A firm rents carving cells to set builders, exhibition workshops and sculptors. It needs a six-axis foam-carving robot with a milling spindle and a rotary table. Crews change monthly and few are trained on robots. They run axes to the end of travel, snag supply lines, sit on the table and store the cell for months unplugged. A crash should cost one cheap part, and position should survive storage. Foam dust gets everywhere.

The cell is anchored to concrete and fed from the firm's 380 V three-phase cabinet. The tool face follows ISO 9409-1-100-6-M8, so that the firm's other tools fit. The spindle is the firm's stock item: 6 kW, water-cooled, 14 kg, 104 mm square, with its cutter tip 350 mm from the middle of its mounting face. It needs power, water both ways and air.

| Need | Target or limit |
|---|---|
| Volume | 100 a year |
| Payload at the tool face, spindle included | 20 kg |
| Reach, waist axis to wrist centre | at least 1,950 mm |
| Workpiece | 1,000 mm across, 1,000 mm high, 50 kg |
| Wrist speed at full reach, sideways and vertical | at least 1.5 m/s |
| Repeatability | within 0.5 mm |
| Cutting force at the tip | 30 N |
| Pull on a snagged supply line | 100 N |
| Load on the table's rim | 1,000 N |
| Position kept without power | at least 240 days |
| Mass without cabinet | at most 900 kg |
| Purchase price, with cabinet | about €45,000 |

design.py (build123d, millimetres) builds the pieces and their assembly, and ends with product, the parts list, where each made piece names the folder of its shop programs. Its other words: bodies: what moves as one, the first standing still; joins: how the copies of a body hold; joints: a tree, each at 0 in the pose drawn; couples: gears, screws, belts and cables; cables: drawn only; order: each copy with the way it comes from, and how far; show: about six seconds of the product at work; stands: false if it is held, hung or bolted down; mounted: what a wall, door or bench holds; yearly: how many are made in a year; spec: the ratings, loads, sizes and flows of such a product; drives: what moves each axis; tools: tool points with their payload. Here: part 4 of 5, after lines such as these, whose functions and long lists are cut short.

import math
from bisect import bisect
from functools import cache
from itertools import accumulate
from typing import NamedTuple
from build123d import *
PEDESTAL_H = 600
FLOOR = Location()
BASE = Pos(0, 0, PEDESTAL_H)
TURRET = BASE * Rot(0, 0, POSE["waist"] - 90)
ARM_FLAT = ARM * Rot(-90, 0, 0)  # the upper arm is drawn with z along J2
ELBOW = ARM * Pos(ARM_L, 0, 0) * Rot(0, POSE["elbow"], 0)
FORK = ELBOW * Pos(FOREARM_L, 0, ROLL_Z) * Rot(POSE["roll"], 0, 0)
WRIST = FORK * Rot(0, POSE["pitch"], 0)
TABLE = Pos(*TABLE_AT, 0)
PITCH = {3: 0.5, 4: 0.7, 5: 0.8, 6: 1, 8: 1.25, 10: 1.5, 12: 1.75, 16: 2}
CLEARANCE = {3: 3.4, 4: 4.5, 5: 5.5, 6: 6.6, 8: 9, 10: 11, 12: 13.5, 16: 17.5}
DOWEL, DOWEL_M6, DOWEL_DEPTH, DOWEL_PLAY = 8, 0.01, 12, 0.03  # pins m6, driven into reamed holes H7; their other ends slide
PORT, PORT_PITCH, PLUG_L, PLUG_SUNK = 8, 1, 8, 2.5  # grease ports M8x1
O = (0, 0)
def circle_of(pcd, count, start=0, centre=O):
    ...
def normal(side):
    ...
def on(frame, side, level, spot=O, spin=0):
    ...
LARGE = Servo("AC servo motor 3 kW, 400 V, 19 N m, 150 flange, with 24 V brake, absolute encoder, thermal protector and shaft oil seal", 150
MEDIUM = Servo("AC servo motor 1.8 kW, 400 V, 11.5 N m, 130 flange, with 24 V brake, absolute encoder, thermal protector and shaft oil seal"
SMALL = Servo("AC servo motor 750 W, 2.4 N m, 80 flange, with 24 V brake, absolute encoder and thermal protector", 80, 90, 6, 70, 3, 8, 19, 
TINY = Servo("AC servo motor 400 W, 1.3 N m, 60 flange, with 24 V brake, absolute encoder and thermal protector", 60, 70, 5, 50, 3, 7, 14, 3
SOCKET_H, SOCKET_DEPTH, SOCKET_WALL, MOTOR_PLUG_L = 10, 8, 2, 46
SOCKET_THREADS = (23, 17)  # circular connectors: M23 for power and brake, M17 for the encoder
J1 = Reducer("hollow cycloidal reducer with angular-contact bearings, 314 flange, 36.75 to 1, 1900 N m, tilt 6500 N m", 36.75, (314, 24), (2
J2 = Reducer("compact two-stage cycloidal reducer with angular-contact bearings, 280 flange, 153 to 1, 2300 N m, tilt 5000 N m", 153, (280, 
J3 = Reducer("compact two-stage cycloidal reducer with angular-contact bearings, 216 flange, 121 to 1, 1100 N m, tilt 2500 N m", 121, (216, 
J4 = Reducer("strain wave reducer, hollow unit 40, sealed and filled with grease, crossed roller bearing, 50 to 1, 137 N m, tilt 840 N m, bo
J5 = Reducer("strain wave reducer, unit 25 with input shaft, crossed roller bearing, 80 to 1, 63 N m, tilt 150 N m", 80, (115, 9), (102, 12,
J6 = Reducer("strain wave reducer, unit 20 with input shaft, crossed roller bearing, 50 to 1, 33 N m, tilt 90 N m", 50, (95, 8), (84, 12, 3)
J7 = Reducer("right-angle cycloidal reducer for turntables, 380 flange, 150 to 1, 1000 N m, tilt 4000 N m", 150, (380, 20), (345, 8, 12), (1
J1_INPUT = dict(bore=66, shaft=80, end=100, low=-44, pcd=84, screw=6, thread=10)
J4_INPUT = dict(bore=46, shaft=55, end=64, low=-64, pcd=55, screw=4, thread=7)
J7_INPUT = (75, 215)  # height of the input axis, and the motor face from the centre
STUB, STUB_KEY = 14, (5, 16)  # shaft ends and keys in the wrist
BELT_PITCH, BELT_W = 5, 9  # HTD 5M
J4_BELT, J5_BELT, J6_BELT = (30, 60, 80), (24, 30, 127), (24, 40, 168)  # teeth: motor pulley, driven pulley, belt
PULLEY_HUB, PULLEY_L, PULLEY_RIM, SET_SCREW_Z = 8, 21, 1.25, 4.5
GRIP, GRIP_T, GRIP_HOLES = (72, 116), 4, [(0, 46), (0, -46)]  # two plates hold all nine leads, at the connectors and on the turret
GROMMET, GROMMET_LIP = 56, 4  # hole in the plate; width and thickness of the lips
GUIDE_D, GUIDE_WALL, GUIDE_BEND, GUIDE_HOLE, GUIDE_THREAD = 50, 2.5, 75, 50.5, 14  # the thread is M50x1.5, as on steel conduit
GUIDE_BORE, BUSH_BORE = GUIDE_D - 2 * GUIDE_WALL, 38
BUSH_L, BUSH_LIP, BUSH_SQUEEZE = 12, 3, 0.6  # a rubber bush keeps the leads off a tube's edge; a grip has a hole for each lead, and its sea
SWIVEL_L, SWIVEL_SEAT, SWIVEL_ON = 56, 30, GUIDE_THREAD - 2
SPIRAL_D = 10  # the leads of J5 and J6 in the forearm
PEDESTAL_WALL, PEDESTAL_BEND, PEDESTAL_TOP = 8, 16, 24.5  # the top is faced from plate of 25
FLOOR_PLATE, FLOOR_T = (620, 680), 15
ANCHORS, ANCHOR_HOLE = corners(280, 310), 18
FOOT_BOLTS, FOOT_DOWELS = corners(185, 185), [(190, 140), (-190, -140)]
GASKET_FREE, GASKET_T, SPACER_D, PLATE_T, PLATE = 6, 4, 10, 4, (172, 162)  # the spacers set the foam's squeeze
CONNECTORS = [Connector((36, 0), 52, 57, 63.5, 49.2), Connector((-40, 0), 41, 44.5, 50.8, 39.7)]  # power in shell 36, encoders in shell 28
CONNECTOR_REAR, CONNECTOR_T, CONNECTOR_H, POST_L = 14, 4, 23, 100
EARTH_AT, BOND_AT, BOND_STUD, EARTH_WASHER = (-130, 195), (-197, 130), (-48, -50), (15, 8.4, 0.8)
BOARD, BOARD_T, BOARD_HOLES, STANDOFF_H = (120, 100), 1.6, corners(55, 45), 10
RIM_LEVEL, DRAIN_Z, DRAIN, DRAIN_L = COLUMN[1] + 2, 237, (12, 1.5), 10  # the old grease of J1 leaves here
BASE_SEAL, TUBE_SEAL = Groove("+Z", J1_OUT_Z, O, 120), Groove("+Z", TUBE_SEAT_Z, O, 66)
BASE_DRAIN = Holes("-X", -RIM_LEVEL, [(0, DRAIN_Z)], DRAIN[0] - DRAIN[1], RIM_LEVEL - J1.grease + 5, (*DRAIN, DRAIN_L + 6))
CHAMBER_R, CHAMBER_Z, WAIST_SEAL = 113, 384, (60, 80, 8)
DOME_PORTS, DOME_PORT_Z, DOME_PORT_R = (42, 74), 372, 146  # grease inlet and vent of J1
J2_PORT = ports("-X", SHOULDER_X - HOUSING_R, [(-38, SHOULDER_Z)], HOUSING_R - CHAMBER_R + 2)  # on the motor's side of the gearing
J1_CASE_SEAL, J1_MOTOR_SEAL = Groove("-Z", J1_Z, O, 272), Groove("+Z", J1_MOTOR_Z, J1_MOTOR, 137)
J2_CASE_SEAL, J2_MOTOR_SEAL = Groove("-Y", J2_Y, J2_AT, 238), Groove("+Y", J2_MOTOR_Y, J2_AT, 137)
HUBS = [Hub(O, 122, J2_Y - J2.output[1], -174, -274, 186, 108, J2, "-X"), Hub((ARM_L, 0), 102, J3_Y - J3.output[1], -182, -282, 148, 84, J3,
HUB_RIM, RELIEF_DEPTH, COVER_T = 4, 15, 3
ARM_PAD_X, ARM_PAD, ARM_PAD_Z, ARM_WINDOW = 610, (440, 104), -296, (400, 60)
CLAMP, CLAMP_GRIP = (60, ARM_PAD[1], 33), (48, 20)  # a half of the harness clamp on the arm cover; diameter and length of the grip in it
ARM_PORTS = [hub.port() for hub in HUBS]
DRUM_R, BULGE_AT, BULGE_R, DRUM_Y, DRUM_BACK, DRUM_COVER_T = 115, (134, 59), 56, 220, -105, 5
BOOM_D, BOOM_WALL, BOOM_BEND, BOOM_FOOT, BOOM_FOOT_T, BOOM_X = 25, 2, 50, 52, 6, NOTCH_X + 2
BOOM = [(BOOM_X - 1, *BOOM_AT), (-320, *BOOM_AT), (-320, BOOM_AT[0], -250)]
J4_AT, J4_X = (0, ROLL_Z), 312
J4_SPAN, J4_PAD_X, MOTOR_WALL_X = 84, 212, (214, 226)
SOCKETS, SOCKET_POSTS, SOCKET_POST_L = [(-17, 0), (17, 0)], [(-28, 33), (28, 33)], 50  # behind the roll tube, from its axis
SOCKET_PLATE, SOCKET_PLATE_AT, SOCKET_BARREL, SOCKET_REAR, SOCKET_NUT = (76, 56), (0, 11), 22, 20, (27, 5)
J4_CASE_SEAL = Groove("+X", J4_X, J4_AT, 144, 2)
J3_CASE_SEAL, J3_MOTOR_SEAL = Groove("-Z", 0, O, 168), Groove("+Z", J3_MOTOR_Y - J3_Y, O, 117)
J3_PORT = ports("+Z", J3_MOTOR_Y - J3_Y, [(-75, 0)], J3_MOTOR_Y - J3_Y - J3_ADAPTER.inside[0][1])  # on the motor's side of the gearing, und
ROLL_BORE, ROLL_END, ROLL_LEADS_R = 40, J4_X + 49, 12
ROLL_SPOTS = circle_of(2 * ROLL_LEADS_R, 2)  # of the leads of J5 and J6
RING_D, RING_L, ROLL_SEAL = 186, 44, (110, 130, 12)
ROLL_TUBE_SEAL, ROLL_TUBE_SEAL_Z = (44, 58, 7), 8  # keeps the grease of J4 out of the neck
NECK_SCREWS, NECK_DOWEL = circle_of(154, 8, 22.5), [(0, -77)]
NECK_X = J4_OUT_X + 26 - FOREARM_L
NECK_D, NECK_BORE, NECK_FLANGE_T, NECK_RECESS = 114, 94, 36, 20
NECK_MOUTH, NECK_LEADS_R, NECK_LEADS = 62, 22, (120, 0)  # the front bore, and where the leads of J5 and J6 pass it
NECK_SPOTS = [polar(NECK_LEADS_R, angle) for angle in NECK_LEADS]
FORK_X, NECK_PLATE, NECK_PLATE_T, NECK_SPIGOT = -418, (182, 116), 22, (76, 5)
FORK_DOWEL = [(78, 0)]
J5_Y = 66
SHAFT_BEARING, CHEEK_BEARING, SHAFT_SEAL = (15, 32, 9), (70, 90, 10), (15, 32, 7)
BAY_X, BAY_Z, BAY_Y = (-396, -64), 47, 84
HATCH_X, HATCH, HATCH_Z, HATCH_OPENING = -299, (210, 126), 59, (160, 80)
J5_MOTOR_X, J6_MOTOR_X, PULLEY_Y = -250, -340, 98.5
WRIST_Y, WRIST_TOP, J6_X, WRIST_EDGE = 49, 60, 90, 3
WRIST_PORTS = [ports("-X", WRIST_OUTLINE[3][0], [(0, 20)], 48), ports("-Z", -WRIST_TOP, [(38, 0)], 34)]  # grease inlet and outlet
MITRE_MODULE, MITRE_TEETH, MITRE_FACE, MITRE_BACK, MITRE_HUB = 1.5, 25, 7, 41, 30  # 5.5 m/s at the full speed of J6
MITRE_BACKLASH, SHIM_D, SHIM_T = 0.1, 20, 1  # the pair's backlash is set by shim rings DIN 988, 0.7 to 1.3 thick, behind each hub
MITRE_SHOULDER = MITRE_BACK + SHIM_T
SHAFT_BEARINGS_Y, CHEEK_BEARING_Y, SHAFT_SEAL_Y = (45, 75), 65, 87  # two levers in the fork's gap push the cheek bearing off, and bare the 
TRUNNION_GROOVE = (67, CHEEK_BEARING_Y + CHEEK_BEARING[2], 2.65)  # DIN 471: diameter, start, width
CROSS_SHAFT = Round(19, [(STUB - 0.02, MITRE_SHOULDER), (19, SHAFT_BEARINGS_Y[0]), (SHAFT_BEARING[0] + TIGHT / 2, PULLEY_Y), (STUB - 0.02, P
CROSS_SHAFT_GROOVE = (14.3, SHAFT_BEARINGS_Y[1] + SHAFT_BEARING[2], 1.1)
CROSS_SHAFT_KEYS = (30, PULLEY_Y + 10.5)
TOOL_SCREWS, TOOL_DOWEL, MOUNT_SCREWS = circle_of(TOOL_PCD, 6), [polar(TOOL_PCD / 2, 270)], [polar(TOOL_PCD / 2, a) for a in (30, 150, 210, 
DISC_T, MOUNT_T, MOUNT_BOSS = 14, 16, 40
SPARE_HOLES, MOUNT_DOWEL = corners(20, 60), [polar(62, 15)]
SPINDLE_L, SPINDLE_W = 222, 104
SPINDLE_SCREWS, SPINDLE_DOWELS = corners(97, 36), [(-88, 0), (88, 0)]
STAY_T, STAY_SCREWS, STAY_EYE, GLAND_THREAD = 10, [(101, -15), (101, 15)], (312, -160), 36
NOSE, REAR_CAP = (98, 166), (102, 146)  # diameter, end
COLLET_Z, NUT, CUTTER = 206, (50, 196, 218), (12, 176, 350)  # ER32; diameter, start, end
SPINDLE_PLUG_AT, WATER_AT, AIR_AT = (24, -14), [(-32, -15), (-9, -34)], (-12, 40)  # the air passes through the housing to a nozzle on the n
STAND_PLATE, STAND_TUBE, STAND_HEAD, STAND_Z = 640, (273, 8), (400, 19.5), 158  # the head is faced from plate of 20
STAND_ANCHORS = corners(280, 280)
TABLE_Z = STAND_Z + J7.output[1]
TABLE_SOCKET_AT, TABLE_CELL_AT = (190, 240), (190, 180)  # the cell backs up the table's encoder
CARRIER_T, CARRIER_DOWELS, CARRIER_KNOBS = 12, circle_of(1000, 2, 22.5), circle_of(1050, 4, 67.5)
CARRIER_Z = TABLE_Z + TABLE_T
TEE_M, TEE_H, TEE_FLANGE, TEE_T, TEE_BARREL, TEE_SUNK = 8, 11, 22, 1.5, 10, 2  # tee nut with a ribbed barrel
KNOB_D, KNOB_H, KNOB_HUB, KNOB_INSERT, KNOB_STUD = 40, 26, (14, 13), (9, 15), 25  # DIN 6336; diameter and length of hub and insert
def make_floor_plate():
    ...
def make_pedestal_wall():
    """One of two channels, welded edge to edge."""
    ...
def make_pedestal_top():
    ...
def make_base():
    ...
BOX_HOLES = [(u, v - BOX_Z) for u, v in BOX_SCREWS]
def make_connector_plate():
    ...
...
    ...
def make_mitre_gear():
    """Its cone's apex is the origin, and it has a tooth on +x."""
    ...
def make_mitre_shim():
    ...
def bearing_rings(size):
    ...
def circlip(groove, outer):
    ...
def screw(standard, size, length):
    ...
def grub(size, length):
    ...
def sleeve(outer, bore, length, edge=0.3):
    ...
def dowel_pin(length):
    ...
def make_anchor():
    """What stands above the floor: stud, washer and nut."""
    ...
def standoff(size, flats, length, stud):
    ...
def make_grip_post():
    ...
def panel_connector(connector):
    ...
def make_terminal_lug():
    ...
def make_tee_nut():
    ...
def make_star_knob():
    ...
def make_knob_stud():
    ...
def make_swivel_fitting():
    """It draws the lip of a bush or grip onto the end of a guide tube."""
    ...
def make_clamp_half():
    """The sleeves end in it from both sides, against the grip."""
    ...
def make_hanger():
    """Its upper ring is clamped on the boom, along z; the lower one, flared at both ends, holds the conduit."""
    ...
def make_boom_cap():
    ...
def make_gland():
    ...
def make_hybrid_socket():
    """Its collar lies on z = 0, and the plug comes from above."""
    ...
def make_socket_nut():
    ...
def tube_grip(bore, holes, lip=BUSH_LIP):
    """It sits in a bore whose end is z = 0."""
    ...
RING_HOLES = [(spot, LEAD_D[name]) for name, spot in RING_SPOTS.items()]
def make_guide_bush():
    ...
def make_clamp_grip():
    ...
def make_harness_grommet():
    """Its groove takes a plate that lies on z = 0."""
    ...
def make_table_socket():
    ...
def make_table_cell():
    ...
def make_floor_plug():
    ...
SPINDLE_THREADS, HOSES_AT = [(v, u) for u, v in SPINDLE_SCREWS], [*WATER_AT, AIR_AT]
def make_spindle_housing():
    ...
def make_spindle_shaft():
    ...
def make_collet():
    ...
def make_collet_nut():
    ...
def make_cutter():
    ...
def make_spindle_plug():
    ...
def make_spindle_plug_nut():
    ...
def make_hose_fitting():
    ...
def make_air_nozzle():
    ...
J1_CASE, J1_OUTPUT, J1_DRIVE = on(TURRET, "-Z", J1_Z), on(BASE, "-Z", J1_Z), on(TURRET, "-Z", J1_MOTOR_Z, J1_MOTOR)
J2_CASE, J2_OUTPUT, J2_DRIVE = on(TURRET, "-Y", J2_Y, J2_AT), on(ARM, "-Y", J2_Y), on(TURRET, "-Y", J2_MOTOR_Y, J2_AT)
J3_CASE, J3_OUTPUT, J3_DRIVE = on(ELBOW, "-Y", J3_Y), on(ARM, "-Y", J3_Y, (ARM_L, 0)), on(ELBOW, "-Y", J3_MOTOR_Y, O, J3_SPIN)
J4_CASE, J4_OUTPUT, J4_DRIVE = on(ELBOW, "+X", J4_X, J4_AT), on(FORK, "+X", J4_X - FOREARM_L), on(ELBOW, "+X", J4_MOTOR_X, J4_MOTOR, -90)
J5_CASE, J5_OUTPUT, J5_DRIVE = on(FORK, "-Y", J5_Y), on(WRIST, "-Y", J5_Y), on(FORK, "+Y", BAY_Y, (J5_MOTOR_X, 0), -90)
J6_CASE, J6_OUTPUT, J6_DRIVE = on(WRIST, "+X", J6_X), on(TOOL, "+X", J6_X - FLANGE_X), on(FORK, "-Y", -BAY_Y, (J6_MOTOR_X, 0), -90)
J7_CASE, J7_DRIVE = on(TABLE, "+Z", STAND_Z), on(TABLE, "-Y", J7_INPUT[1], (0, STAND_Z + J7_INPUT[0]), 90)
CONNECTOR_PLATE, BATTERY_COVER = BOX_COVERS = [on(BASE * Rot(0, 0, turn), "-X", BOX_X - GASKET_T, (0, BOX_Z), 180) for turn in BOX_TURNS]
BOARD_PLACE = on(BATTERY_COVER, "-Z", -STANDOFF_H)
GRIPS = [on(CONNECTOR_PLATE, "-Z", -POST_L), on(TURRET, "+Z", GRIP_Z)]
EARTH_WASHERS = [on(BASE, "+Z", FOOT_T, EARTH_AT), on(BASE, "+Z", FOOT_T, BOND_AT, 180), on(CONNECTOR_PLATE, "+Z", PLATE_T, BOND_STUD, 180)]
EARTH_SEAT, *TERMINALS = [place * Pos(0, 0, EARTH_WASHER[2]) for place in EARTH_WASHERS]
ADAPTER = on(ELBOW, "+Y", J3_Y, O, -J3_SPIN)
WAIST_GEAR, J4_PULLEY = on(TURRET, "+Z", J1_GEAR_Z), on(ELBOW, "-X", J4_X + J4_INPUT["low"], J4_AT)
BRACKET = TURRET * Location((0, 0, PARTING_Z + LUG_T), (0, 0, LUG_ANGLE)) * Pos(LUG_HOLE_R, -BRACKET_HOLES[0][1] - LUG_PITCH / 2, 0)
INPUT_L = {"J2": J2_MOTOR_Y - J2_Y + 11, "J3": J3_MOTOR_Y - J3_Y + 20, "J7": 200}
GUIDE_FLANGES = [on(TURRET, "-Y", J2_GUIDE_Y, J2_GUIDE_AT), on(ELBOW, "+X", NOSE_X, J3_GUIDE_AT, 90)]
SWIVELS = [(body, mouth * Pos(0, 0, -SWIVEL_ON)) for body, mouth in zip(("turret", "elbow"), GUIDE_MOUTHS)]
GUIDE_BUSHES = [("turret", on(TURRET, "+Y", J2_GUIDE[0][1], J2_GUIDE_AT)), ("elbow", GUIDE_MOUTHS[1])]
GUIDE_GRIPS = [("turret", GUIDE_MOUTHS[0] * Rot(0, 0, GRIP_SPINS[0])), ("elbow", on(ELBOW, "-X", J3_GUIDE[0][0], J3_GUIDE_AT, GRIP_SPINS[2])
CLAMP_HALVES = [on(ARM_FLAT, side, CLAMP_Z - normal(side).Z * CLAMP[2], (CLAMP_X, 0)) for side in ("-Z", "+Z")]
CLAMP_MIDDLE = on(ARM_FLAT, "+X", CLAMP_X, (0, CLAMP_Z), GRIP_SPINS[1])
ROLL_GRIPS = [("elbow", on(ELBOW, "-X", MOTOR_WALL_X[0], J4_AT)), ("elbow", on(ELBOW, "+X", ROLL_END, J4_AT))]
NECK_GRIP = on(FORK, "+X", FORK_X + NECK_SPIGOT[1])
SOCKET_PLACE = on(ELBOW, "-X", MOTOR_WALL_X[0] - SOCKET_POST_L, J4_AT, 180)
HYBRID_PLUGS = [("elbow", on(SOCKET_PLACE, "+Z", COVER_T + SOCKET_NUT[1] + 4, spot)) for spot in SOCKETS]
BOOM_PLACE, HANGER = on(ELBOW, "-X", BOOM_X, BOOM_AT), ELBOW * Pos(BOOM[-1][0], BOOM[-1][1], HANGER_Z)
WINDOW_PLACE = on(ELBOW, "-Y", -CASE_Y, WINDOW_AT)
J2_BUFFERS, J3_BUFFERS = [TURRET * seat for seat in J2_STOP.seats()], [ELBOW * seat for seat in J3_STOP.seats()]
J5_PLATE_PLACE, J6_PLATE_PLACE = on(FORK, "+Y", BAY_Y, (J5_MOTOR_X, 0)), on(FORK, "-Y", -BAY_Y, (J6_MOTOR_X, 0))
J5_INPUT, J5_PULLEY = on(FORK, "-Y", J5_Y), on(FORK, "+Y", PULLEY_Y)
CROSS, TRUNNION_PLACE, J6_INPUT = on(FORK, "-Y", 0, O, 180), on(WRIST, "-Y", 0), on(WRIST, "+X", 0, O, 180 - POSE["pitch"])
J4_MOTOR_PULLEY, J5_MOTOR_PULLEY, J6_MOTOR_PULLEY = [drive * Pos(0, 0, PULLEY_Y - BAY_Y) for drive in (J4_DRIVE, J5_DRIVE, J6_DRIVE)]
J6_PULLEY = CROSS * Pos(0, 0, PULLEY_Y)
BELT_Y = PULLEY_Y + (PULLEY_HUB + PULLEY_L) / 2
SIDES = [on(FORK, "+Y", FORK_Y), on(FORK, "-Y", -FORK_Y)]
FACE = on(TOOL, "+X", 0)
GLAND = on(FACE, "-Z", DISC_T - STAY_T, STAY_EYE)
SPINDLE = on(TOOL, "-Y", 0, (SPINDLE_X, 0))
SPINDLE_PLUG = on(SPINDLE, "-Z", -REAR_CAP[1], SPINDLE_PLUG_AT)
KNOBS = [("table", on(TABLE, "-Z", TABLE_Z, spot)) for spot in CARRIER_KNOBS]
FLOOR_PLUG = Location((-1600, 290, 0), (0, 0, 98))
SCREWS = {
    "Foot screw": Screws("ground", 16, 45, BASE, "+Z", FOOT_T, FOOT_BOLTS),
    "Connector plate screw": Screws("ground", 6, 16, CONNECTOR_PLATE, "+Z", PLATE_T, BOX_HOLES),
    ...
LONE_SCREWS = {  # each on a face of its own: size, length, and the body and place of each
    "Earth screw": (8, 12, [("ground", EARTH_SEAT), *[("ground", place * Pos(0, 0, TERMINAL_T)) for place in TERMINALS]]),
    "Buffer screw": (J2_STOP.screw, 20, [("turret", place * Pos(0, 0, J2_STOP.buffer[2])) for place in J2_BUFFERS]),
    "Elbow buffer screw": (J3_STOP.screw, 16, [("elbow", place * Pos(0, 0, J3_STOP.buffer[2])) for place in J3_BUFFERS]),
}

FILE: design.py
# The chambers of J1, J2, J3 and the wrist have a port on either side of their gearing: fresh grease goes in at one and drives the old out of the other.
PORTS = [("turret", TURRET, [J2_PORT]), ("upper arm", ARM_FLAT, ARM_PORTS), ("elbow", ADAPTER, [J3_PORT]), ("wrist", WRIST, WRIST_PORTS)]
GREASE_PLUGS = [*[("turret", TURRET * dome_port(angle) * Pos(0, 0, -6)) for angle in DOME_PORTS],
                *[(body, on(frame, holes.side, holes.level, spot) * Pos(0, 0, -PLUG_SUNK)) for body, frame, rows in PORTS for holes in rows for spot in holes.spots]]
DRAIN_PLUG = on(BASE, BASE_DRAIN.side, BASE_DRAIN.level + PLUG_SUNK, BASE_DRAIN.spots[0])
DOWELS = [(body, seat, on(frame, side, level, spot) * Pos(0, 0, -DOWEL_DEPTH)) for body, seat, frame, side, level, spots in (
    ("ground", "Pedestal top", BASE, "+Z", 0, FOOT_DOWELS), ("flange", "Tool flange", FACE, "+Z", 0, TOOL_DOWEL), ("flange", "Spindle disc", FACE, "+Z", DISC_T, MOUNT_DOWEL),
    ("flange", "Spindle housing", FACE, "-Z", DISC_T + MOUNT_T, SPINDLE_DOWELS), ("forearm", "Roll flange", FORK, "+X", NECK_X + NECK_RECESS, NECK_DOWEL), ("forearm", "Fork", FORK, "-X", FORK_X, FORK_DOWEL),
    ("table", "Table top", TABLE, "+Z", CARRIER_Z, CARRIER_DOWELS)) for spot in spots]
SET_SCREWS = [(body, on(place, "+Y", bore / 2 + 6 - 0.01, (0, z))) for body, place, bore, z in (
    ("pitch rotor", J5_MOTOR_PULLEY, SMALL.shaft, SET_SCREW_Z), ("pitch input", J5_PULLEY, STUB, SET_SCREW_Z), ("flange rotor", J6_MOTOR_PULLEY, STUB, SET_SCREW_Z),
    ("cross shaft", J6_PULLEY, STUB, SET_SCREW_Z), ("cross shaft", CROSS, STUB, MITRE_BACK - 6), ("flange input", J6_INPUT, STUB, MITRE_BACK - 6),
    ("roll rotor", J4_MOTOR_PULLEY, SMALL.shaft, SET_SCREW_Z))]
POWER_PLUGS, ENCODER_PLUGS = [[(body, on(place, "-Y", -motor.frame / 2 - SOCKET_H, (0, motor.sockets()[n]))) for body, place, motor in (
    ("turret", J1_DRIVE, LARGE), ("turret", J2_DRIVE, LARGE), ("elbow", J3_DRIVE, MEDIUM), ("ground", J7_DRIVE, LARGE))] for n in (0, 1)]
J5_KEY_Y, J6_KEY_X = CROSS_SHAFT_KEYS[1], CROSS_SHAFT_KEYS[0]
STUB_KEYS = [("pitch input", keyed(J5_INPUT, STUB, STUB_KEY, J5_Y - J5_KEY_Y)), *[("cross shaft", keyed(CROSS, STUB, STUB_KEY, z)) for z in CROSS_SHAFT_KEYS], ("flange input", keyed(J6_INPUT, STUB, STUB_KEY, J6_KEY_X))]


def screws(name):
    if name in LONE_SCREWS:
        size, length, places = LONE_SCREWS[name]
        return [place * screw("ISO4762", size, length) for _, place in places]
    group = SCREWS[name]
    return [on(group.frame, group.side, group.level, spot) * screw(group.standard, group.size, group.length) for spot in group.spots]


if __name__ == "__main__":
    large, medium, small, tiny = map(motor_pieces, (LARGE, MEDIUM, SMALL, TINY))
    large_places, small_places = (J1_DRIVE, J2_DRIVE, J7_DRIVE), (J4_DRIVE, J5_DRIVE)
    wall, anchor, dowel, board_post, gasket = make_pedestal_wall(), make_anchor(), dowel_pin(2 * DOWEL_DEPTH), standoff(3, 5.5, STANDOFF_H, PLATE_T), make_connector_gasket()
    grip_plate, grip_grommet, post, terminal, guide_flange = make_grip_plate(), make_harness_grommet(), make_grip_post(), make_terminal_lug(), make_guide_flange()
    side_cover, mitre, fitting, stub_key = make_side_cover(), make_mitre_gear(), make_hose_fitting(), parallel_key(*STUB_KEY)
    (power_plug, encoder_plug), stop_buffer, elbow_buffer = map(motor_plug, SOCKET_THREADS), make_stop_buffer(), make_elbow_buffer()
    guide_bush, guide_grip, swivel, clamp_half = make_guide_bush(), tube_grip(GUIDE_BORE, RING_HOLES), make_swivel_fitting(), make_clamp_half()
    roll_grip, socket_post = tube_grip(ROLL_BORE, [(spot, SPIRAL_D) for spot in ROLL_SPOTS]), standoff(5, 8, SOCKET_POST_L, 8)
    hybrid_socket, socket_nut, tee_nut, knob, knob_stud = make_hybrid_socket(), make_socket_nut(), make_tee_nut(), make_star_knob(), make_knob_stud()
    shaft_bearing, cheek_bearing, shim = bearing_rings(SHAFT_BEARING), bearing_rings(CHEEK_BEARING), make_mitre_shim()
    assembly = Compound(children=[
        FLOOR * make_floor_plate(),  # Floor plate-1
        *[Location((0, 0, FLOOR_T), (0, 0, turn)) * wall for turn in (0, 180)],  # Pedestal wall
        Pos(0, 0, PEDESTAL_H - PEDESTAL_TOP) * make_pedestal_top(),  # Pedestal top-1
        *[frame * Pos(*spot) * anchor for frame, spots in ((FLOOR, ANCHORS), (TABLE, STAND_ANCHORS)) for spot in spots],  # Floor anchor
        *[place * dowel for _, _, place in DOWELS],  # Dowel
        BASE * make_base(),  # Base-1
        DRAIN_PLUG * grub(DRAIN[0], DRAIN_L),  # Drain plug-1
        *[place * sleeve(*EARTH_WASHER, 0.1) for place in EARTH_WASHERS],  # Earth washer
        *[place * terminal for place in TERMINALS],  # Ring terminal
        *[cover * Pos(0, 0, -(GASKET_T + GASKET_FREE) / 2) * gasket for cover in BOX_COVERS],  # Connector gasket
        *[on(cover, "+Z", -GASKET_T, spot) * sleeve(SPACER_D, CLEARANCE[6], GASKET_T) for cover in BOX_COVERS for spot in BOX_HOLES],  # Gasket spacer
        CONNECTOR_PLATE * make_connector_plate(),  # Connector plate-1
        on(CONNECTOR_PLATE, "+Z", PLATE_T, CONNECTORS[0].at) * panel_connector(CONNECTORS[0]),  # Base connector-1
        on(CONNECTOR_PLATE, "+Z", PLATE_T, CONNECTORS[1].at) * panel_connector(CONNECTORS[1]),  # Encoder connector-1
        *[on(CONNECTOR_PLATE, "-Z", 0, spot) * post for spot in GRIP_HOLES],  # Grip post
        *[place * grip_plate for place in GRIPS],  # Grip plate
        *[place * grip_grommet for place in GRIPS],  # Harness grommet
        BATTERY_COVER * make_battery_cover(),  # Battery cover-1
        *[on(BATTERY_COVER, "-Z", 0, spot) * board_post for spot in BOARD_HOLES],  # Standoff
        BOARD_PLACE * make_battery_board(),  # Battery board-1
        BASE * make_waist_tube(),  # Waist tube-1
        TURRET * make_turret(),  # Turret-1
        on(TURRET, "+Z", CHAMBER_Z + 1) * lip_seal(*WAIST_SEAL),  # Waist tube seal-1
        J1_CASE * reducer_case(J1),  # J1 reducer case-1
        J1_OUTPUT * reducer_output(J1),  # J1 reducer output-1
        J1_CASE * hollow_input(J1, J1_INPUT),  # J1 reducer input-1
        reducer_seal(J1_CASE, J1),  # J1 oil seal-1
        WAIST_GEAR * make_waist_gear(),  # Waist gear-1
        J1_DRIVE * make_waist_pinion(),  # Waist pinion-1
        J1_DRIVE * Pos(0, 0, LARGE.shaft_l + 1) * sleeve(34, 11, 3),  # Waist pinion washer-1
        *[place * large[0] for place in large_places],  # Large motor stator
        *[place * large[1] for place in large_places],  # Large motor rotor
        *[place * large[2] for place in large_places],  # Large motor brake
        *[place * large[3] for place in large_places],  # Large motor encoder
        *[motor_key(place, LARGE) for place in large_places],  # Large motor key
        *[place * power_plug for _, place in POWER_PLUGS],  # Motor plug
        *[place * encoder_plug for _, place in ENCODER_PLUGS],  # Encoder plug
        BRACKET * make_cable_bracket(),  # Cable bracket-1
        *[place * stop_buffer for place in J2_BUFFERS],  # Stop buffer
        *[place * elbow_buffer for place in J3_BUFFERS],  # Elbow buffer
        TURRET * make_shoulder_guide(),  # Shoulder guide-1
        ELBOW * make_elbow_guide(),  # Elbow guide-1
        *[place * guide_bush for _, place in GUIDE_BUSHES],  # Guide bush
        *[place * guide_flange for place in GUIDE_FLANGES],  # Guide flange
        *[place * guide_grip for _, place in GUIDE_GRIPS],  # Guide grip
        *[place * swivel for _, place in SWIVELS],  # Swivel fitting
        *[place * clamp_half for place in CLAMP_HALVES],  # Harness clamp
        CLAMP_MIDDLE * make_clamp_grip(),  # Clamp grip-1
        J2_CASE * reducer_case(J2),  # J2 reducer case-1

        J2_OUTPUT * reducer_output(J2),  # J2 reducer output-1
        J2_DRIVE * input_gear(LARGE, 46, J2.bore - 1, INPUT_L["J2"]),  # J2 reducer input-1
        reducer_seal(J2_CASE, J2),  # J2 oil seal-1
        ARM_FLAT * make_upper_arm(),  # Upper arm-1
        on(ARM_FLAT, "-Z", HUBS[0].back) * make_shoulder_hub_cover(),  # Shoulder hub cover-1
        on(ARM_FLAT, "-Z", HUBS[1].back, HUBS[1].at) * make_elbow_hub_cover(),  # Elbow hub cover-1
        on(ARM_FLAT, "-Z", ARM_PAD_Z, (ARM_PAD_X, 0)) * make_arm_cover(),  # Arm cover-1
        ELBOW * make_elbow_housing(),  # Elbow housing-1
        ADAPTER * make_elbow_motor_adapter(),  # Elbow motor adapter-1
        J3_CASE * reducer_case(J3),  # J3 reducer case-1
        J3_OUTPUT * reducer_output(J3),  # J3 reducer output-1
        J3_DRIVE * input_gear(MEDIUM, J3.bore - 1, J3.bore - 1, INPUT_L["J3"]),  # J3 reducer input-1
        reducer_seal(J3_CASE, J3),  # J3 oil seal-1
        J3_DRIVE * medium[0],  # Medium motor stator-1
        J3_DRIVE * medium[1],  # Medium motor rotor-1
        J3_DRIVE * medium[2],  # Medium motor brake-1
        J3_DRIVE * medium[3],  # Medium motor encoder-1
        motor_key(J3_DRIVE, MEDIUM),  # Medium motor key-1
        on(ELBOW, "-Y", DRUM_Y + DRUM_COVER_T) * make_drum_cover(),  # Drum cover-1
        ELBOW * make_rear_cover(),  # Rear cover-1
        ELBOW * make_boom(),  # Boom-1
        BOOM_PLACE * make_boom_foot(),  # Boom foot-1
        HANGER * make_hanger(),  # Conduit hanger-1
        on(ELBOW, "-Z", BOOM[-1][2], BOOM[-1][:2]) * make_boom_cap(),  # Boom cap-1
        WINDOW_PLACE * make_window_cover(),  # Window cover-1
        *[on(SOCKET_PLACE, "+Z", -SOCKET_POST_L, spot) * socket_post for spot in SOCKET_POSTS],  # Socket post
        SOCKET_PLACE * make_socket_plate(),  # Socket plate-1
        *[SOCKET_PLACE * Pos(*spot) * hybrid_socket for spot in SOCKETS],  # Hybrid socket
        *[SOCKET_PLACE * Pos(*spot, COVER_T) * socket_nut for spot in SOCKETS],  # Socket nut
        *[place * encoder_plug for _, place in HYBRID_PLUGS],  # Hybrid plug
        *[place * roll_grip for _, place in ROLL_GRIPS],  # Roll grip
        NECK_GRIP * tube_grip(NECK_MOUTH, [(spot, SPIRAL_D) for spot in NECK_SPOTS], 2),  # Neck grip-1
        *[place * small[0] for place in small_places],  # Small motor stator
        *[place * small[1] for place in small_places],  # Small motor rotor
        *[place * small[2] for place in small_places],  # Small motor brake
        *[place * small[3] for place in small_places],  # Small motor encoder
        *[motor_key(place, SMALL) for place in small_places],  # Small motor key
        J4_DRIVE * make_roll_motor_plate(),  # Roll motor plate-1
        J4_MOTOR_PULLEY * pulley(J4_BELT[0], SMALL.shaft, SMALL.key[0], 4.1),  # Roll motor pulley-1
        J4_PULLEY * roll_pulley(3.85),  # Roll pulley-1
        J4_DRIVE * Pos(0, 0, BELT_Y - BAY_Y) * belt(J4_BELT, J4_SPAN),  # Roll belt-1
        on(ELBOW, "+X", 0, J4_AT) * make_roll_tube(),  # Roll tube-1
        J4_CASE * reducer_case(J4),  # J4 reducer case-1
        J4_OUTPUT * reducer_output(J4),  # J4 reducer output-1
        J4_CASE * hollow_input(J4, J4_INPUT),  # J4 reducer input-1
        reducer_seal(J4_CASE, J4),  # J4 oil seal-1
        J4_CASE * make_roll_ring(),  # Roll ring-1
        J4_CASE * Pos(0, 0, 31) * lip_seal(*ROLL_SEAL),  # Roll ring seal-1
        J4_OUTPUT * Pos(0, 0, J4.output[1]) * make_roll_flange(),  # Roll flange-1
        J4_OUTPUT * Pos(0, 0, J4.output[1] + ROLL_TUBE_SEAL_Z) * lip_seal(*ROLL_TUBE_SEAL),  # Roll tube seal-1
        FORK * make_neck(),  # Neck-1
        FORK * make_fork(),  # Fork-1
        on(FORK, "+Z", HATCH_Z, (HATCH_X, 0)) * make_hatch(),  # Hatch-1
        *[place * side_cover for place in SIDES],  # Side cover
        J5_PLATE_PLACE * make_pitch_motor_plate(),  # Pitch motor plate-1
        J6_PLATE_PLACE * make_flange_motor_plate(),  # Flange motor plate-1
        J6_DRIVE * tiny[0],  # Tiny motor stator-1
        J6_DRIVE * tiny[1],  # Tiny motor rotor-1
        J6_DRIVE * tiny[2],  # Tiny motor brake-1
        J6_DRIVE * tiny[3],  # Tiny motor encoder-1
        motor_key(J6_DRIVE, TINY),  # Tiny motor key-1
        J5_MOTOR_PULLEY * pulley(J5_BELT[0], SMALL.shaft, SMALL.key[0], 8.6),  # Pitch motor pulley-1
        J5_PULLEY * pulley(J5_BELT[1], STUB, STUB_KEY[0], 1),  # Pitch pulley-1
        J6_MOTOR_PULLEY * pulley(J6_BELT[0], STUB, STUB_KEY[0], 11.1),  # Flange motor pulley-1
        J6_PULLEY * pulley(J6_BELT[1], STUB, STUB_KEY[0], 6.2),  # Flange pulley-1
        on(FORK, "+Y", BELT_Y, (J5_MOTOR_X, 0)) * belt(J5_BELT, -J5_MOTOR_X),  # Pitch belt-1
        on(FORK, "-Y", -BELT_Y, (J6_MOTOR_X, 0)) * belt(J6_BELT, -J6_MOTOR_X),  # Flange belt-1
        J5_CASE * reducer_case(J5),  # J5 reducer case-1
        J5_OUTPUT * reducer_output(J5),  # J5 reducer output-1
        J5_INPUT * stub_input(J5, PULLEY_Y - J5_Y, PULLEY_Y + PULLEY_L - 0.5 - J5_Y, J5_KEY_Y - J5_Y),  # J5 reducer input-1
        reducer_seal(J5_CASE, J5),  # J5 oil seal-1
        WRIST * make_wrist_body(),  # Wrist body-1
        TRUNNION_PLACE * make_trunnion(),  # Trunnion-1
        TRUNNION_PLACE * Pos(0, 0, CHEEK_BEARING_Y) * cheek_bearing[0],  # Cheek bearing inner-1
        TRUNNION_PLACE * Pos(0, 0, CHEEK_BEARING_Y) * cheek_bearing[1],  # Cheek bearing outer-1
        TRUNNION_PLACE * Pos(0, 0, TRUNNION_GROOVE[1]) * circlip(TRUNNION_GROOVE, 78),  # Trunnion circlip-1
        CROSS * make_cross_shaft(),  # Cross shaft-1
        *[CROSS * Pos(0, 0, z) * shaft_bearing[0] for z in SHAFT_BEARINGS_Y],  # Shaft bearing inner
        *[CROSS * Pos(0, 0, z) * shaft_bearing[1] for z in SHAFT_BEARINGS_Y],  # Shaft bearing outer
        CROSS * Pos(0, 0, CROSS_SHAFT_GROOVE[1]) * circlip(CROSS_SHAFT_GROOVE, 19),  # Shaft circlip-1
        TRUNNION_PLACE * Pos(0, 0, SHAFT_SEAL_Y) * lip_seal(*SHAFT_SEAL),  # Shaft seal-1
        *[place * mitre for place in (CROSS, J6_INPUT)],  # Mitre gear
        *[place * Pos(0, 0, MITRE_BACK) * shim for place in (CROSS, J6_INPUT)],  # Mitre shim
        *[place * stub_key for _, place in STUB_KEYS],  # Wrist key
        *[place * grub(4, 6) for _, place in SET_SCREWS],  # Set screw
        J6_CASE * reducer_case(J6),  # J6 reducer case-1
        J6_OUTPUT * reducer_output(J6),  # J6 reducer output-1
        J6_INPUT * Pos(0, 0, J6_X) * stub_input(J6, J6_X - MITRE_SHOULDER, J6_X - CROSS_SHAFT.start, J6_X - J6_KEY_X),  # J6 reducer input-1
        reducer_seal(J6_CASE, J6),  # J6 oil seal-1
        FACE * make_tool_flange(),  # Tool flange-1
        FACE * make_spindle_disc(),  # Spindle disc-1
        FACE * Pos(0, 0, DISC_T) * make_spindle_plate(),  # Spindle plate-1
        FACE * Pos(0, 0, DISC_T - STAY_T) * make_conduit_stay(),  # Conduit stay-1
        GLAND * make_gland(),  # Gland-1
        SPINDLE * make_spindle_housing(),  # Spindle housing-1
        SPINDLE * make_spindle_shaft(),  # Spindle shaft-1
        SPINDLE * make_collet(),  # Collet-1
        SPINDLE * make_collet_nut(),  # Collet nut-1
        SPINDLE * make_cutter(),  # Cutter-1
        SPINDLE_PLUG * make_spindle_plug(),  # Spindle plug-1
        SPINDLE_PLUG * make_spindle_plug_nut(),  # Spindle plug nut-1
        *[on(SPINDLE, "-Z", -REAR_CAP[1], spot) * fitting for spot in HOSES_AT],  # Hose fitting
        on(SPINDLE, "+Z", NOSE[1], AIR_AT) * make_air_nozzle(),  # Air nozzle-1
        FLOOR_PLUG * make_floor_plug(),  # Spindle supply plug-1
        TABLE * make_stand_foot(),  # Stand foot-1
        TABLE * Pos(0, 0, FLOOR_T) * make_stand_tube(),  # Stand tube-1
        TABLE * Pos(0, 0, STAND_Z - STAND_HEAD[1]) * make_stand_head(),  # Stand head-1
        J7_CASE * reducer_case(J7),  # J7 reducer case-1
        J7_CASE * reducer_output(J7),  # J7 reducer output-1
        J7_DRIVE * input_gear(LARGE, 44, 44, INPUT_L["J7"]),  # J7 reducer input-1
        reducer_seal(J7_CASE, J7),  # J7 oil seal-1
        on(TABLE, "+Z", FLOOR_T, TABLE_SOCKET_AT) * make_table_socket(),  # Table socket-1
        on(TABLE, "+Z", FLOOR_T, TABLE_CELL_AT) * make_table_cell(),  # Table cell-1
        TABLE * Pos(0, 0, TABLE_Z) * make_table_top(),  # Table top-1
        TABLE * Pos(0, 0, CARRIER_Z) * make_carrier_board(),  # Carrier board-1
        *[TABLE * Pos(*spot, CARRIER_Z + CARRIER_T - TEE_SUNK) * tee_nut for spot in CARRIER_KNOBS],  # Tee nut
        *[place * knob for _, place in KNOBS],  # Star knob
        *[place * knob_stud for _, place in KNOBS],  # Knob stud
        TABLE * Pos(0, 0, CARRIER_Z + CARRIER_T) * make_foam_blank(),  # Foam blank-1
        *[place * grub(PORT, PLUG_L) for _, place in GREASE_PLUGS],  # Grease plug
        o_ring(BASE, BASE_SEAL),  # J1 output O-ring-1
        o_ring(BASE, TUBE_SEAL),  # Waist tube O-ring-1
        o_ring(TURRET, J1_CASE_SEAL),  # J1 case O-ring-1
        o_ring(TURRET, J2_CASE_SEAL),  # Large case O-ring-1
        *[o_ring(TURRET, groove) for groove in (J1_MOTOR_SEAL, J2_MOTOR_SEAL)],  # Large motor O-ring
        o_ring(ARM_FLAT, HUBS[0].seal()),  # J2 output O-ring-1
        o_ring(ARM_FLAT, HUBS[1].seal()),  # J3 output O-ring-1
        o_ring(ADAPTER, J3_CASE_SEAL),  # J3 case O-ring-1
        o_ring(ADAPTER, J3_MOTOR_SEAL),  # J3 motor O-ring-1
        o_ring(ELBOW, J4_CASE_SEAL),  # J4 case O-ring-1
        *screws("Foot screw"),  # Foot screw
        *screws("Earth screw"),  # Earth screw
        *screws("Connector plate screw"),  # Connector plate screw
        *screws("Connector screw"),  # Connector screw
        *screws("Battery cover screw"),  # Battery cover screw
        *screws("Post screw"),  # Post screw
        *screws("Base grip screw"),  # Base grip screw
        *screws("Board screw"),  # Board screw
        *screws("J1 output screw"),  # J1 output screw
        *screws("J1 case screw"),  # J1 case screw
        *screws("Waist gear screw"),  # Waist gear screw
        *screws("Waist pinion screw"),  # Waist pinion screw
        *screws("J1 motor screw"),  # J1 motor screw
        *screws("J2 case screw"),  # J2 case screw
        *screws("J2 motor screw"),  # J2 motor screw
        *screws("J2 input screw"),  # J2 input screw
        *screws("J3 input screw"),  # J3 input screw
        *screws("J7 input screw"),  # J7 input screw
        *screws("Buffer screw"),  # Buffer screw
        *screws("Bracket screw"),  # Bracket screw
        *screws("Turret grip screw"),  # Turret grip screw
        *screws("Shoulder guide screw"),  # Shoulder guide screw
        *screws("J2 output screw"),  # J2 output screw
        *screws("J3 output screw"),  # J3 output screw
        *screws("Shoulder cover screw"),  # Shoulder cover screw
        *screws("Elbow cover screw"),  # Elbow cover screw
        *screws("Arm cover screw"),  # Arm cover screw
        *screws("J3 case screw"),  # J3 case screw
        *screws("J3 motor screw"),  # J3 motor screw
        *screws("Drum screw"),  # Drum screw
        *screws("Rear cover screw"),  # Rear cover screw
        *screws("Clamp screw"),  # Clamp screw
        *screws("Elbow guide screw"),  # Elbow guide screw
        *screws("Elbow buffer screw"),  # Elbow buffer screw
        *screws("J4 ring screw"),  # J4 ring screw
        *screws("J4 motor screw"),  # J4 motor screw
        *screws("J4 plate screw"),  # J4 plate screw
        *screws("Roll pulley screw"),  # Roll pulley screw
        *screws("Socket plate screw"),  # Socket plate screw
        *screws("Window screw"),  # Window screw
        *screws("Boom screw"),  # Boom screw
        *screws("J4 output screw"),  # J4 output screw
        *screws("Neck screw"),  # Neck screw
        *screws("Fork screw"),  # Fork screw
        *screws("Hatch screw"),  # Hatch screw
        *screws("Right cover screw"),  # Right cover screw
        *screws("Left cover screw"),  # Left cover screw
        *screws("J5 case screw"),  # J5 case screw
        *screws("J5 motor screw"),  # J5 motor screw
        *screws("J6 motor screw"),  # J6 motor screw
        *screws("J5 plate screw"),  # J5 plate screw
        *screws("J6 plate screw"),  # J6 plate screw
        *screws("J5 output screw"),  # J5 output screw
        *screws("Trunnion screw"),  # Trunnion screw
        *screws("J6 case screw"),  # J6 case screw
        *screws("J6 output screw"),  # J6 output screw
        *screws("Disc screw"),  # Disc screw
        *screws("Spindle plate screw"),  # Spindle plate screw
        *screws("Spindle screw"),  # Spindle screw
        *screws("Stay screw"),  # Stay screw
        *screws("J7 case screw"),  # J7 case screw
        *screws("J7 motor screw"),  # J7 motor screw
        *screws("Table screw"),  # Table screw
        *screws("Table socket screw"),  # Table socket screw
    ])


# ================================================================ the product
YELLOW, GREY, BLACK, HARD_ANODISED = "#d9a010 paint", "#3c3d3f paint", "#141416 paint", "#4a4844 anodised aluminium"
BLACK_ANODISED, BUFFER_ALU = "#18181a anodised aluminium", "aluminium 6063-T6"
IRON, CAST_ALU, ALU, STEEL, GEAR_STEEL = "ductile iron", "aluminium A356", "aluminium 6061-T6", "mild steel S235", "case-hardening steel 16MnCr5"
MADE = {
    "Floor plate": (STEEL, GREY), "Pedestal wall": (STEEL, GREY), "Pedestal top": (STEEL, GREY),
    "Base": (IRON, YELLOW), "Connector plate": (STEEL, GREY), "Battery board": ("FR4", "green plastic"), "Waist tube": (ALU, HARD_ANODISED),
    "Connector gasket": ("foam", "black rubber"),  # closed-cell EPDM
    "Turret": (IRON, YELLOW), "Waist gear": (GEAR_STEEL, "steel"), "Waist pinion": (GEAR_STEEL, "steel"), "Cable bracket": (STEEL, YELLOW),
    "Upper arm": (IRON, YELLOW), "Shoulder hub cover": (STEEL, YELLOW), "Elbow hub cover": (STEEL, YELLOW), "Arm cover": (STEEL, YELLOW),
    "Elbow housing": (CAST_ALU, YELLOW), "Elbow motor adapter": (ALU, YELLOW), "Drum cover": (ALU, YELLOW), "Rear cover": (CAST_ALU, YELLOW),
    "Roll motor plate": (STEEL, "zinc steel"), "Window cover": (ALU, YELLOW), "Roll tube": (ALU, HARD_ANODISED), "Roll ring": (ALU, YELLOW), "Roll flange": (ALU, HARD_ANODISED),
    "Neck": (CAST_ALU, YELLOW), "Fork": (CAST_ALU, YELLOW), "Hatch": (ALU, YELLOW), "Side cover": (CAST_ALU, YELLOW), "Pitch motor plate": (STEEL, "zinc steel"), "Flange motor plate": (STEEL, "zinc steel"),
    "Wrist body": (ALU, YELLOW), "Trunnion": ("aluminium 7075-T6", "aluminium"), "Cross shaft": ("alloy steel 42CrMo4", "steel"), "Tool flange": ("steel C45", "blackened steel"),
    "Spindle disc": (ALU, "aluminium"), "Spindle plate": (ALU, "aluminium"),
    "Stand foot": (STEEL, GREY), "Stand tube": (STEEL, GREY), "Stand head": (STEEL, GREY), "Table top": (STEEL, GREY),
    "Battery cover": (STEEL, GREY), "Grip plate": (STEEL, "zinc steel"), "Shoulder guide": (STEEL, BLACK), "Elbow guide": (STEEL, BLACK), "Guide flange": (STEEL, BLACK),
    "Stop buffer": (BUFFER_ALU, BLACK_ANODISED), "Elbow buffer": (BUFFER_ALU, BLACK_ANODISED), "Boom": (STEEL, BLACK), "Boom foot": (STEEL, BLACK), "Conduit stay": (ALU, BLACK_ANODISED),
    "Socket plate": (STEEL, "zinc steel"), "Carrier board": ("plywood", "plywood"),
}


def xyz(vector):
    return [round(v, 4) for v in vector]


def point(frame, x=0, y=0, z=0):
    return xyz((frame * Pos(x, y, z)).position)


def way(frame, side):
    return xyz((frame * Pos(normal(side))).position - frame.position)


def each(name, *numbers):
    return [f"{name}-{n}" for n in numbers]


def ones(*names):
    return [f"{name}-1" for name in names]


def screws_of(name):
    return each(name, *range(1, len(SCREWS[name].spots) + 1))


def threads(side, level, spots, d, depth, pitch=0, male=False):
    return [{"male": male, "d": d, "pitch": pitch or PITCH[d], "from": point(on(FLOOR, side, level, spot)), "to": point(on(FLOOR, side, level, spot), z=-depth)} for spot in spots]


def bought(name, material, finish, grams=0, *thread_lists, **more):
    return {"bought": name, "material": material, "finish": finish, **({"grams": round(grams, 1)} if grams else {}), **({"threads": sum(thread_lists, [])} if thread_lists else {}), **more}


def key_entry(width, length):
    return bought(f"parallel key DIN6885 A {width} x {min(width, 7)} x {length}, steel C45", "steel", "steel")


def seal_entry(d, outer, width):
    return bought(f"rotary shaft seal {d} x {outer} x {width}, type A, nbr", "rubber", "black rubber")


def motor_entries(size, motor):
    grams = 1000 * motor.kg
    sockets = [[threads("-Y", -motor.frame / 2 - SOCKET_H, [(0, z)], thread, SOCKET_DEPTH, 1)] * (motor.frame > 100) for z, thread in zip(motor.sockets(), SOCKET_THREADS)]
    return {f"{size} motor stator": bought(motor.name, "steel", BLACK, 0.56 * grams),
            f"{size} motor rotor": bought(motor.name, "steel", "steel", 0.24 * grams, threads("+Z", motor.shaft_l, [O], motor.end_screw, 2.2 * motor.end_screw)),
            f"{size} motor brake": bought(motor.name, "steel", BLACK, 0.16 * grams, *sockets[0]),
            f"{size} motor encoder": bought(motor.name, "aluminium", BLACK, 0.04 * grams, *sockets[1]),
            f"{size} motor key": key_entry(*motor.key)}


def reducer_entries(axis, unit, finish="steel", case=(), shaft=()):
    grams = [1000 * kg for kg in unit.kg]
    return {f"{axis} reducer case": bought(unit.name, "steel", finish, grams[0], *case),
            f"{axis} reducer output": bought(unit.name, "steel", finish, grams[1], threads("+Z", unit.output[1], unit.output_holes(), *unit.output_bolts[2:])),
            f"{axis} reducer input": bought(unit.name, "steel", "steel", grams[2], *shaft),
            f"{axis} oil seal": seal_entry(unit.output[0], *unit.seal)}


def input_threads(size):
    return [threads("-Z", size["low"], circle_of(size["pcd"], 6), size["screw"], size["thread"])]


def pulley_entry(teeth, bore):
    return bought(f"timing pulley HTD 5M, {teeth} teeth, {BELT_W} wide, keyed bore {bore}", "aluminium", "aluminium", 0, threads("+Y", bore / 2 + 6.5, [(0, SET_SCREW_Z)], 4, 6.5))


def belt_entry(teeth):
    return bought(f"timing belt HTD {teeth[2] * BELT_PITCH}-5M-{BELT_W}", "rubber", "black rubber")


def bearing_entries(name, sold_as, grams):
    return {f"{name} {ring}": bought(sold_as, "bearing steel", "steel", share * grams) for ring, share in (("inner", 0.4), ("outer", 0.6))}


KNOB_NAME = "star knob 40, M8x25 stud, DIN 6336"
SPINDLE_NAME = "milling spindle motor 6 kW, 380 V, 24000 rpm, water-cooled, ER32, with thermistor"
O_RINGS = {"J1 output": BASE_SEAL, "Waist tube": TUBE_SEAL, "J1 case": J1_CASE_SEAL, "Large case": J2_CASE_SEAL, "Large motor": J1_MOTOR_SEAL, "J2 output": HUBS[0].seal(), "J3 output": HUBS[1].seal(),
           "J3 case": J3_CASE_SEAL, "J3 motor": J3_MOTOR_SEAL, "J4 case": J4_CASE_SEAL}
BOUGHT = {
    **motor_entries("Large", LARGE), **motor_entries("Medium", MEDIUM), **motor_entries("Small", SMALL), **motor_entries("Tiny", TINY),
    **reducer_entries("J1", J1, shaft=input_threads(J1_INPUT)), **reducer_entries("J2", J2, YELLOW), **reducer_entries("J3", J3, YELLOW),
    **reducer_entries("J4", J4, shaft=input_threads(J4_INPUT)), **reducer_entries("J5", J5, case=[threads("+Z", J5.flange[1], J5.holes(), J5.bolts[2], J5.flange[1])]),
    **reducer_entries("J6", J6), **reducer_entries("J7", J7, GREY, case=[threads("+Y", J7_INPUT[1], LARGE.holes((0, J7_INPUT[0])), LARGE.screw, 22)]),
    **{name: bought(sold_as, "zinc", "nickel", grams, threads("+Z", 0, [O], thread, SOCKET_DEPTH - 1, 1, True)) for name, sold_as, grams, thread in (
        ("Motor plug", "M23 circular plug for power and brake, keyed, 6 poles, 30 A", 110, SOCKET_THREADS[0]), ("Encoder plug", "M17 circular plug for signals, keyed, 12 poles", 55, SOCKET_THREADS[1]),
        ("Hybrid plug", "M17 hybrid plug for motor, brake and encoder, 4 + 8 poles, 630 V, 14 A, keyed, in two codings", 55, SOCKET_THREADS[1]))},
    "Hybrid socket": bought("M17 hybrid panel socket for motor, brake and encoder, 4 + 8 poles, 630 V, 14 A, keyed, in two codings", "zinc", "nickel", 40, threads("+Z", COVER_T + SOCKET_NUT[1] + 4, [O], SOCKET_THREADS[1], SOCKET_DEPTH, 1), threads("+Z", COVER_T + SOCKET_NUT[1] + 4, [O], SOCKET_BARREL, SOCKET_NUT[1] + 6, 1, True)),
    "Socket nut": bought(f"lock nut M{SOCKET_BARREL}x1", "brass", "nickel", 0, threads("+Z", SOCKET_NUT[1], [O], SOCKET_BARREL, SOCKET_NUT[1], 1)),
    "Socket post": bought(f"hexagon standoff M5 x {SOCKET_POST_L}, male and female", "steel", "zinc steel", 0, threads("+Z", SOCKET_POST_L, [O], 5, 11), threads("+Z", 0, [O], 5, 8, male=True)),
    "Waist tube seal": seal_entry(*WAIST_SEAL), "Roll ring seal": seal_entry(*ROLL_SEAL), "Roll tube seal": seal_entry(*ROLL_TUBE_SEAL), "Shaft seal": seal_entry(*SHAFT_SEAL),
    **{f"{name} O-ring": {"bought": f"ORING {groove.bore}x{groove.cord}"} for name, groove in O_RINGS.items()},
    "Waist pinion washer": bought("washer DIN 440 for M10, 11 x 34 x 3", "steel", "zinc steel"),
    "Roll motor pulley": pulley_entry(J4_BELT[0], SMALL.shaft), "Pitch motor pulley": pulley_entry(J5_BELT[0], SMALL.shaft), "Pitch pulley": pulley_entry(J5_BELT[1], STUB),
    "Flange motor pulley": pulley_entry(J6_BELT[0], STUB), "Flange pulley": pulley_entry(J6_BELT[1], STUB),
    "Roll pulley": bought(f"timing pulley HTD 5M, {J4_BELT[1]} teeth, without flanges, bored {J4_INPUT['bore']} and drilled for the reducer's hollow input", "aluminium", "aluminium"),
    "Roll belt": belt_entry(J4_BELT), "Pitch belt": belt_entry(J5_BELT), "Flange belt": belt_entry(J6_BELT),
    "Mitre gear": bought(f"mitre gear, module {MITRE_MODULE}, {MITRE_TEETH} teeth, hardened, keyed bore {STUB}", "steel", "blackened steel", 0, threads("+Y", MITRE_HUB / 2, [(0, MITRE_BACK - 6)], 4, (MITRE_HUB - STUB) / 2)),
    "Mitre shim": bought(f"shim ring {STUB} x {SHIM_D} x {SHIM_T}, steel, DIN 988", "steel", "steel"),
    "Wrist key": key_entry(*STUB_KEY), "Set screw": {"bought": "ISO4026 M4x6"}, "Dowel": {"bought": f"ISO2338 {DOWEL}x{2 * DOWEL_DEPTH}"},
    **bearing_entries("Cheek bearing", "thin-section ball bearing 6814-2RS, 70 x 90 x 10", 140), **bearing_entries("Shaft bearing", "deep-groove ball bearing 6002 C3, 15 x 32 x 9", 30),
    "Trunnion circlip": bought("shaft circlip DIN 471 70 x 2.5, groove 67 x 2.65", "spring steel", "blackened steel", flexible=True),
    "Shaft circlip": bought("shaft circlip DIN 471 15 x 1, groove 14.3 x 1.1", "spring steel", "blackened steel", flexible=True),
    "Grease plug": bought("screw plug DIN 906 M8x1", "steel", "blackened steel", 0, threads("+Z", 0, [O], PORT, PLUG_L, PORT_PITCH, True)),
    "Drain plug": bought("screw plug DIN 906 M12x1.5", "steel", "blackened steel", 0, threads("+Z", 0, [O], DRAIN[0], DRAIN_L, DRAIN[1], True)),
    "Ring terminal": bought("bare ring terminal 10 mm2, M8", "copper, tinned", "tin", 3.4),
    "Grip post": bought(f"hexagon spacer M6 x {POST_L}, female at both ends", "steel", "zinc steel", 0, threads("-Z", 0, [O], 6, 12), threads("+Z", POST_L, [O], 6, 12)),
    "Tee nut": bought("knock-in tee nut M8 x 11 with knurled barrel, steel", "mild steel", "zinc steel", 6.1, threads("+Z", TEE_T, [O], TEE_M, TEE_H)),
    "Star knob": bought(KNOB_NAME, "pa6, glass-filled", "black plastic", 16.5), "Knob stud": bought(KNOB_NAME, "zinc steel", "zinc steel", 15.3, threads("+Z", 0, [O], TEE_M, KNOB_STUD, male=True)),
    "Earth washer": bought("serrated lock washer DIN 6798 A 8.4", "spring steel", "zinc steel"), "Gasket spacer": bought(f"spacer sleeve {SPACER_D} x {CLEARANCE[6]} x {GASKET_T}", "steel", "zinc steel"),
    "Floor anchor": bought("wedge anchor M16 with nut and washer", "steel", "zinc steel"),
    "Standoff": bought("hexagon standoff M3 x 10, male and female", "brass", "brass", 0, threads("+Z", STANDOFF_H, [O], 3, 7), threads("+Z", 0, [O], 3, PLATE_T, male=True)),
    "Base connector": bought("circular panel connector MS3102A36-7, keyed, 500 V, 7 poles of 23 A (41 A peak) and 40 of 13 A (22 A peak)", "aluminium", "#26282a paint", 190),
    "Encoder connector": bought("circular panel connector MS3102A28-21, keyed, 37 poles of 13 A", "aluminium", "#26282a paint", 120),

    "Swivel fitting": bought("swivel fitting, female M50x1.5, in which a conduit NW36 turns freely", "PA6", "black plastic", 0, threads("-Z", 0, [O], GUIDE_D, SWIVEL_ON + BUSH_LIP, 1.5)),
    "Harness clamp": bought("half of a two-part holder for conduit NW36, with a seat for a cord grip", "PA6", "black plastic"),
    "Boom cap": bought(f"ribbed end plug for round tube {BOOM_D} x {BOOM_WALL}", "LDPE", "black plastic"),
    "Conduit hanger": bought(f"swivelling hanger for conduit NW29, with a clamp for tube {BOOM_D}", "PA6", "black plastic"),
    **{name: bought(f"split rubber {sold_as}, nbr", "rubber", "black rubber") for name, sold_as in (
        ("Guide bush", f"end bush for steel conduit {GUIDE_D} x {GUIDE_WALL}"), ("Guide grip", f"cord grip for steel conduit {GUIDE_D} x {GUIDE_WALL}, five holes"), ("Clamp grip", f"cord grip {CLAMP_GRIP[0]}, five holes"),
        ("Roll grip", f"cord grip for a bore of {ROLL_BORE}, two holes"), ("Neck grip", f"cord grip for a bore of {NECK_MOUTH}, two holes"), ("Harness grommet", f"cable grommet and cord grip for a hole of {GROMMET}, nine holes"))},
    "Gland": bought("cable gland M36x1.5 with four-hole insert and swivel socket for conduit NW29", "PA6", "black plastic", 0, threads("+Z", 0, [O], GLAND_THREAD, 9, 1.5, True)),
    "Spindle housing": bought(SPINDLE_NAME, "aluminium", "aluminium", 10500, threads("-X", -SPINDLE_W / 2, SPINDLE_THREADS, 8, 17), threads("-Z", -REAR_CAP[1], [SPINDLE_PLUG_AT], 32, 10, 1.5),
                              threads("-Z", -REAR_CAP[1], HOSES_AT, 10, 9, 1), threads("+Z", NOSE[1], [AIR_AT], 10, 9, 1)),
    "Spindle shaft": bought(SPINDLE_NAME, "steel", "blackened steel", 3300, threads("+Z", COLLET_Z, [O], 40, 14, 1.5, True)),
    "Collet": bought("collet ER32, 12 mm", "spring steel", "steel"),
    "Collet nut": bought("collet nut ER32, M40x1.5", "steel", "blackened steel", 0, threads("+Z", COLLET_Z + 4, [O], 40, COLLET_Z + 4 - NUT[1], 1.5)),
    "Cutter": bought("ball-nose foam cutter 12 x 174, two flutes", "steel", "steel"),
    "Spindle plug": bought("spindle plug, 7 poles, 25 A, keyed", "aluminium", "aluminium", 120, threads("+Z", 0, [O], 32, 9, 1.5, True)),
    "Spindle plug nut": bought("spindle plug, 7 poles, 25 A, keyed", "PA6", "#d8d4c8 plastic", 20),
    "Hose fitting": bought("hose fitting M10x1 with clamping nut, for 8 mm hose", "brass", "nickel", 0, threads("+Z", 0, [O], 10, 8, 1, True)),
    "Air nozzle": bought("air nozzle M10x1, 2 mm", "brass", "nickel", 0, threads("+Z", 0, [O], 10, 8, 1, True)),
    "Spindle supply plug": bought("modular plug for spindle power, thermistor, water and air", "aluminium", GREY, 400),
    "Table socket": bought("surface-mounted connector with two unlike inserts: motor and brake, 40 A, and encoder", "aluminium", GREY, 260),
    "Table cell": bought("sealed box with one lithium AA cell, 3.6 V, 2.4 Ah, fuse and diode", "PA6", "black plastic", 60),
    "Foam blank": bought("EPS foam blank, roughed out", "foam", "white", 2600, prop=True),
    **{name: {"bought": f"{group.standard} M{group.size}x{group.length}", "finish": YELLOW if group.painted else "blackened steel"} for name, group in SCREWS.items()},
    **{name: {"bought": f"ISO4762 M{size}x{length}", "finish": "blackened steel"} for name, (size, length, _) in LONE_SCREWS.items()},
}


def fixed_motor(size, n):
    return [f"{size} motor {part}-{n}" for part in ("stator", "brake", "encoder")]


def rotor(size, n):
    return [f"{size} motor {part}-{n}" for part in ("rotor", "key")]


BODIES = {
    "ground": ones("Floor plate"),
    "turret": [*ones("Turret", "Waist tube seal", "J1 reducer case", "J1 oil seal", "Cable bracket", "J2 reducer case", "J2 oil seal", "Shoulder guide", "Guide flange"), *fixed_motor("Large", 1), *fixed_motor("Large", 2),
               *each("Stop buffer", 1, 2), *ones("J1 case O-ring", "Large case O-ring"), *each("Large motor O-ring", 1, 2), "Grip plate-2", "Harness grommet-2"],
    "waist gear": ones("Waist gear", "J1 reducer input"),
    "waist rotor": [*rotor("Large", 1), *ones("Waist pinion", "Waist pinion washer")],
    "shoulder rotor": [*rotor("Large", 2), "J2 reducer input-1"],
    "upper arm": ones("Upper arm", "J2 reducer output", "J3 reducer output", "Shoulder hub cover", "Elbow hub cover", "Arm cover", "J2 output O-ring", "J3 output O-ring", "Clamp grip") + each("Harness clamp", 1, 2),
    "elbow": [*ones("Elbow housing", "Elbow motor adapter", "J3 reducer case", "J3 oil seal", "Drum cover", "Rear cover", "Window cover", "Elbow guide", "Roll tube", "J4 reducer case", "J4 oil seal", "Roll motor plate", "Roll belt",
                    "Roll ring", "Roll ring seal", "J3 case O-ring", "J3 motor O-ring", "J4 case O-ring", "Boom", "Boom foot", "Boom cap", "Conduit hanger", "Socket plate"), *fixed_motor("Medium", 1), *fixed_motor("Small", 1),
              *[copy for name in ("Elbow buffer", "Socket post", "Hybrid socket", "Socket nut") for copy in each(name, 1, 2)], "Guide flange-2"],
    "elbow rotor": [*rotor("Medium", 1), "J3 reducer input-1"],
    "roll input": ones("Roll pulley", "J4 reducer input"),
    "roll rotor": [*rotor("Small", 1), "Roll motor pulley-1"],
    "forearm": [*ones("Fork", "Neck", "Roll flange", "J4 reducer output", "Hatch", "Pitch motor plate", "Flange motor plate", "Pitch belt", "Flange belt", "J5 reducer case", "J5 oil seal",
                      "Cheek bearing outer", "Roll tube seal", "Neck grip"), *each("Side cover", 1, 2), *fixed_motor("Small", 2), *fixed_motor("Tiny", 1)],
    "pitch rotor": [*rotor("Small", 2), "Pitch motor pulley-1"],
    "pitch input": ones("J5 reducer input", "Pitch pulley"),
    "flange rotor": [*rotor("Tiny", 1), "Flange motor pulley-1"],
    "wrist": [*ones("Wrist body", "J5 reducer output", "Trunnion", "Cheek bearing inner", "Trunnion circlip", "Shaft seal", "J6 reducer case", "J6 oil seal"), *each("Shaft bearing outer", 1, 2)],
    "cross shaft": [*ones("Cross shaft", "Shaft circlip", "Mitre gear", "Mitre shim"), *each("Shaft bearing inner", 1, 2), "Flange pulley-1"],
    "flange input": ["J6 reducer input-1", "Mitre gear-2", "Mitre shim-2"],
    "flange": [*ones("Tool flange", "J6 reducer output", "Spindle disc", "Spindle plate", "Spindle housing", "Spindle plug", "Spindle plug nut", "Air nozzle", "Conduit stay", "Gland"), *each("Hose fitting", 1, 2, 3)],
    "spindle": ones("Spindle shaft", "Collet", "Collet nut", "Cutter"),
    "table": [*ones("Table top", "J7 reducer output", "Carrier board", "Foam blank"), *each("Tee nut", 1, 2, 3, 4)],
    "table rotor": [*rotor("Large", 3), "J7 reducer input-1"],
}
for name, group in SCREWS.items():
    BODIES[group.body] += screws_of(name)
for name, places in (("Grease plug", GREASE_PLUGS), ("Set screw", SET_SCREWS), ("Motor plug", POWER_PLUGS), ("Encoder plug", ENCODER_PLUGS), ("Wrist key", STUB_KEYS), ("Dowel", DOWELS), ("Guide bush", GUIDE_BUSHES),
                     ("Guide grip", GUIDE_GRIPS), ("Swivel fitting", SWIVELS), ("Roll grip", ROLL_GRIPS), ("Hybrid plug", HYBRID_PLUGS), ("Star knob", KNOBS), ("Knob stud", KNOBS),
                     *[(name, places) for name, (_, _, places) in LONE_SCREWS.items()]):
    for n, (body, *_) in enumerate(places, 1):
        BODIES[body].append(f"{name}-{n}")
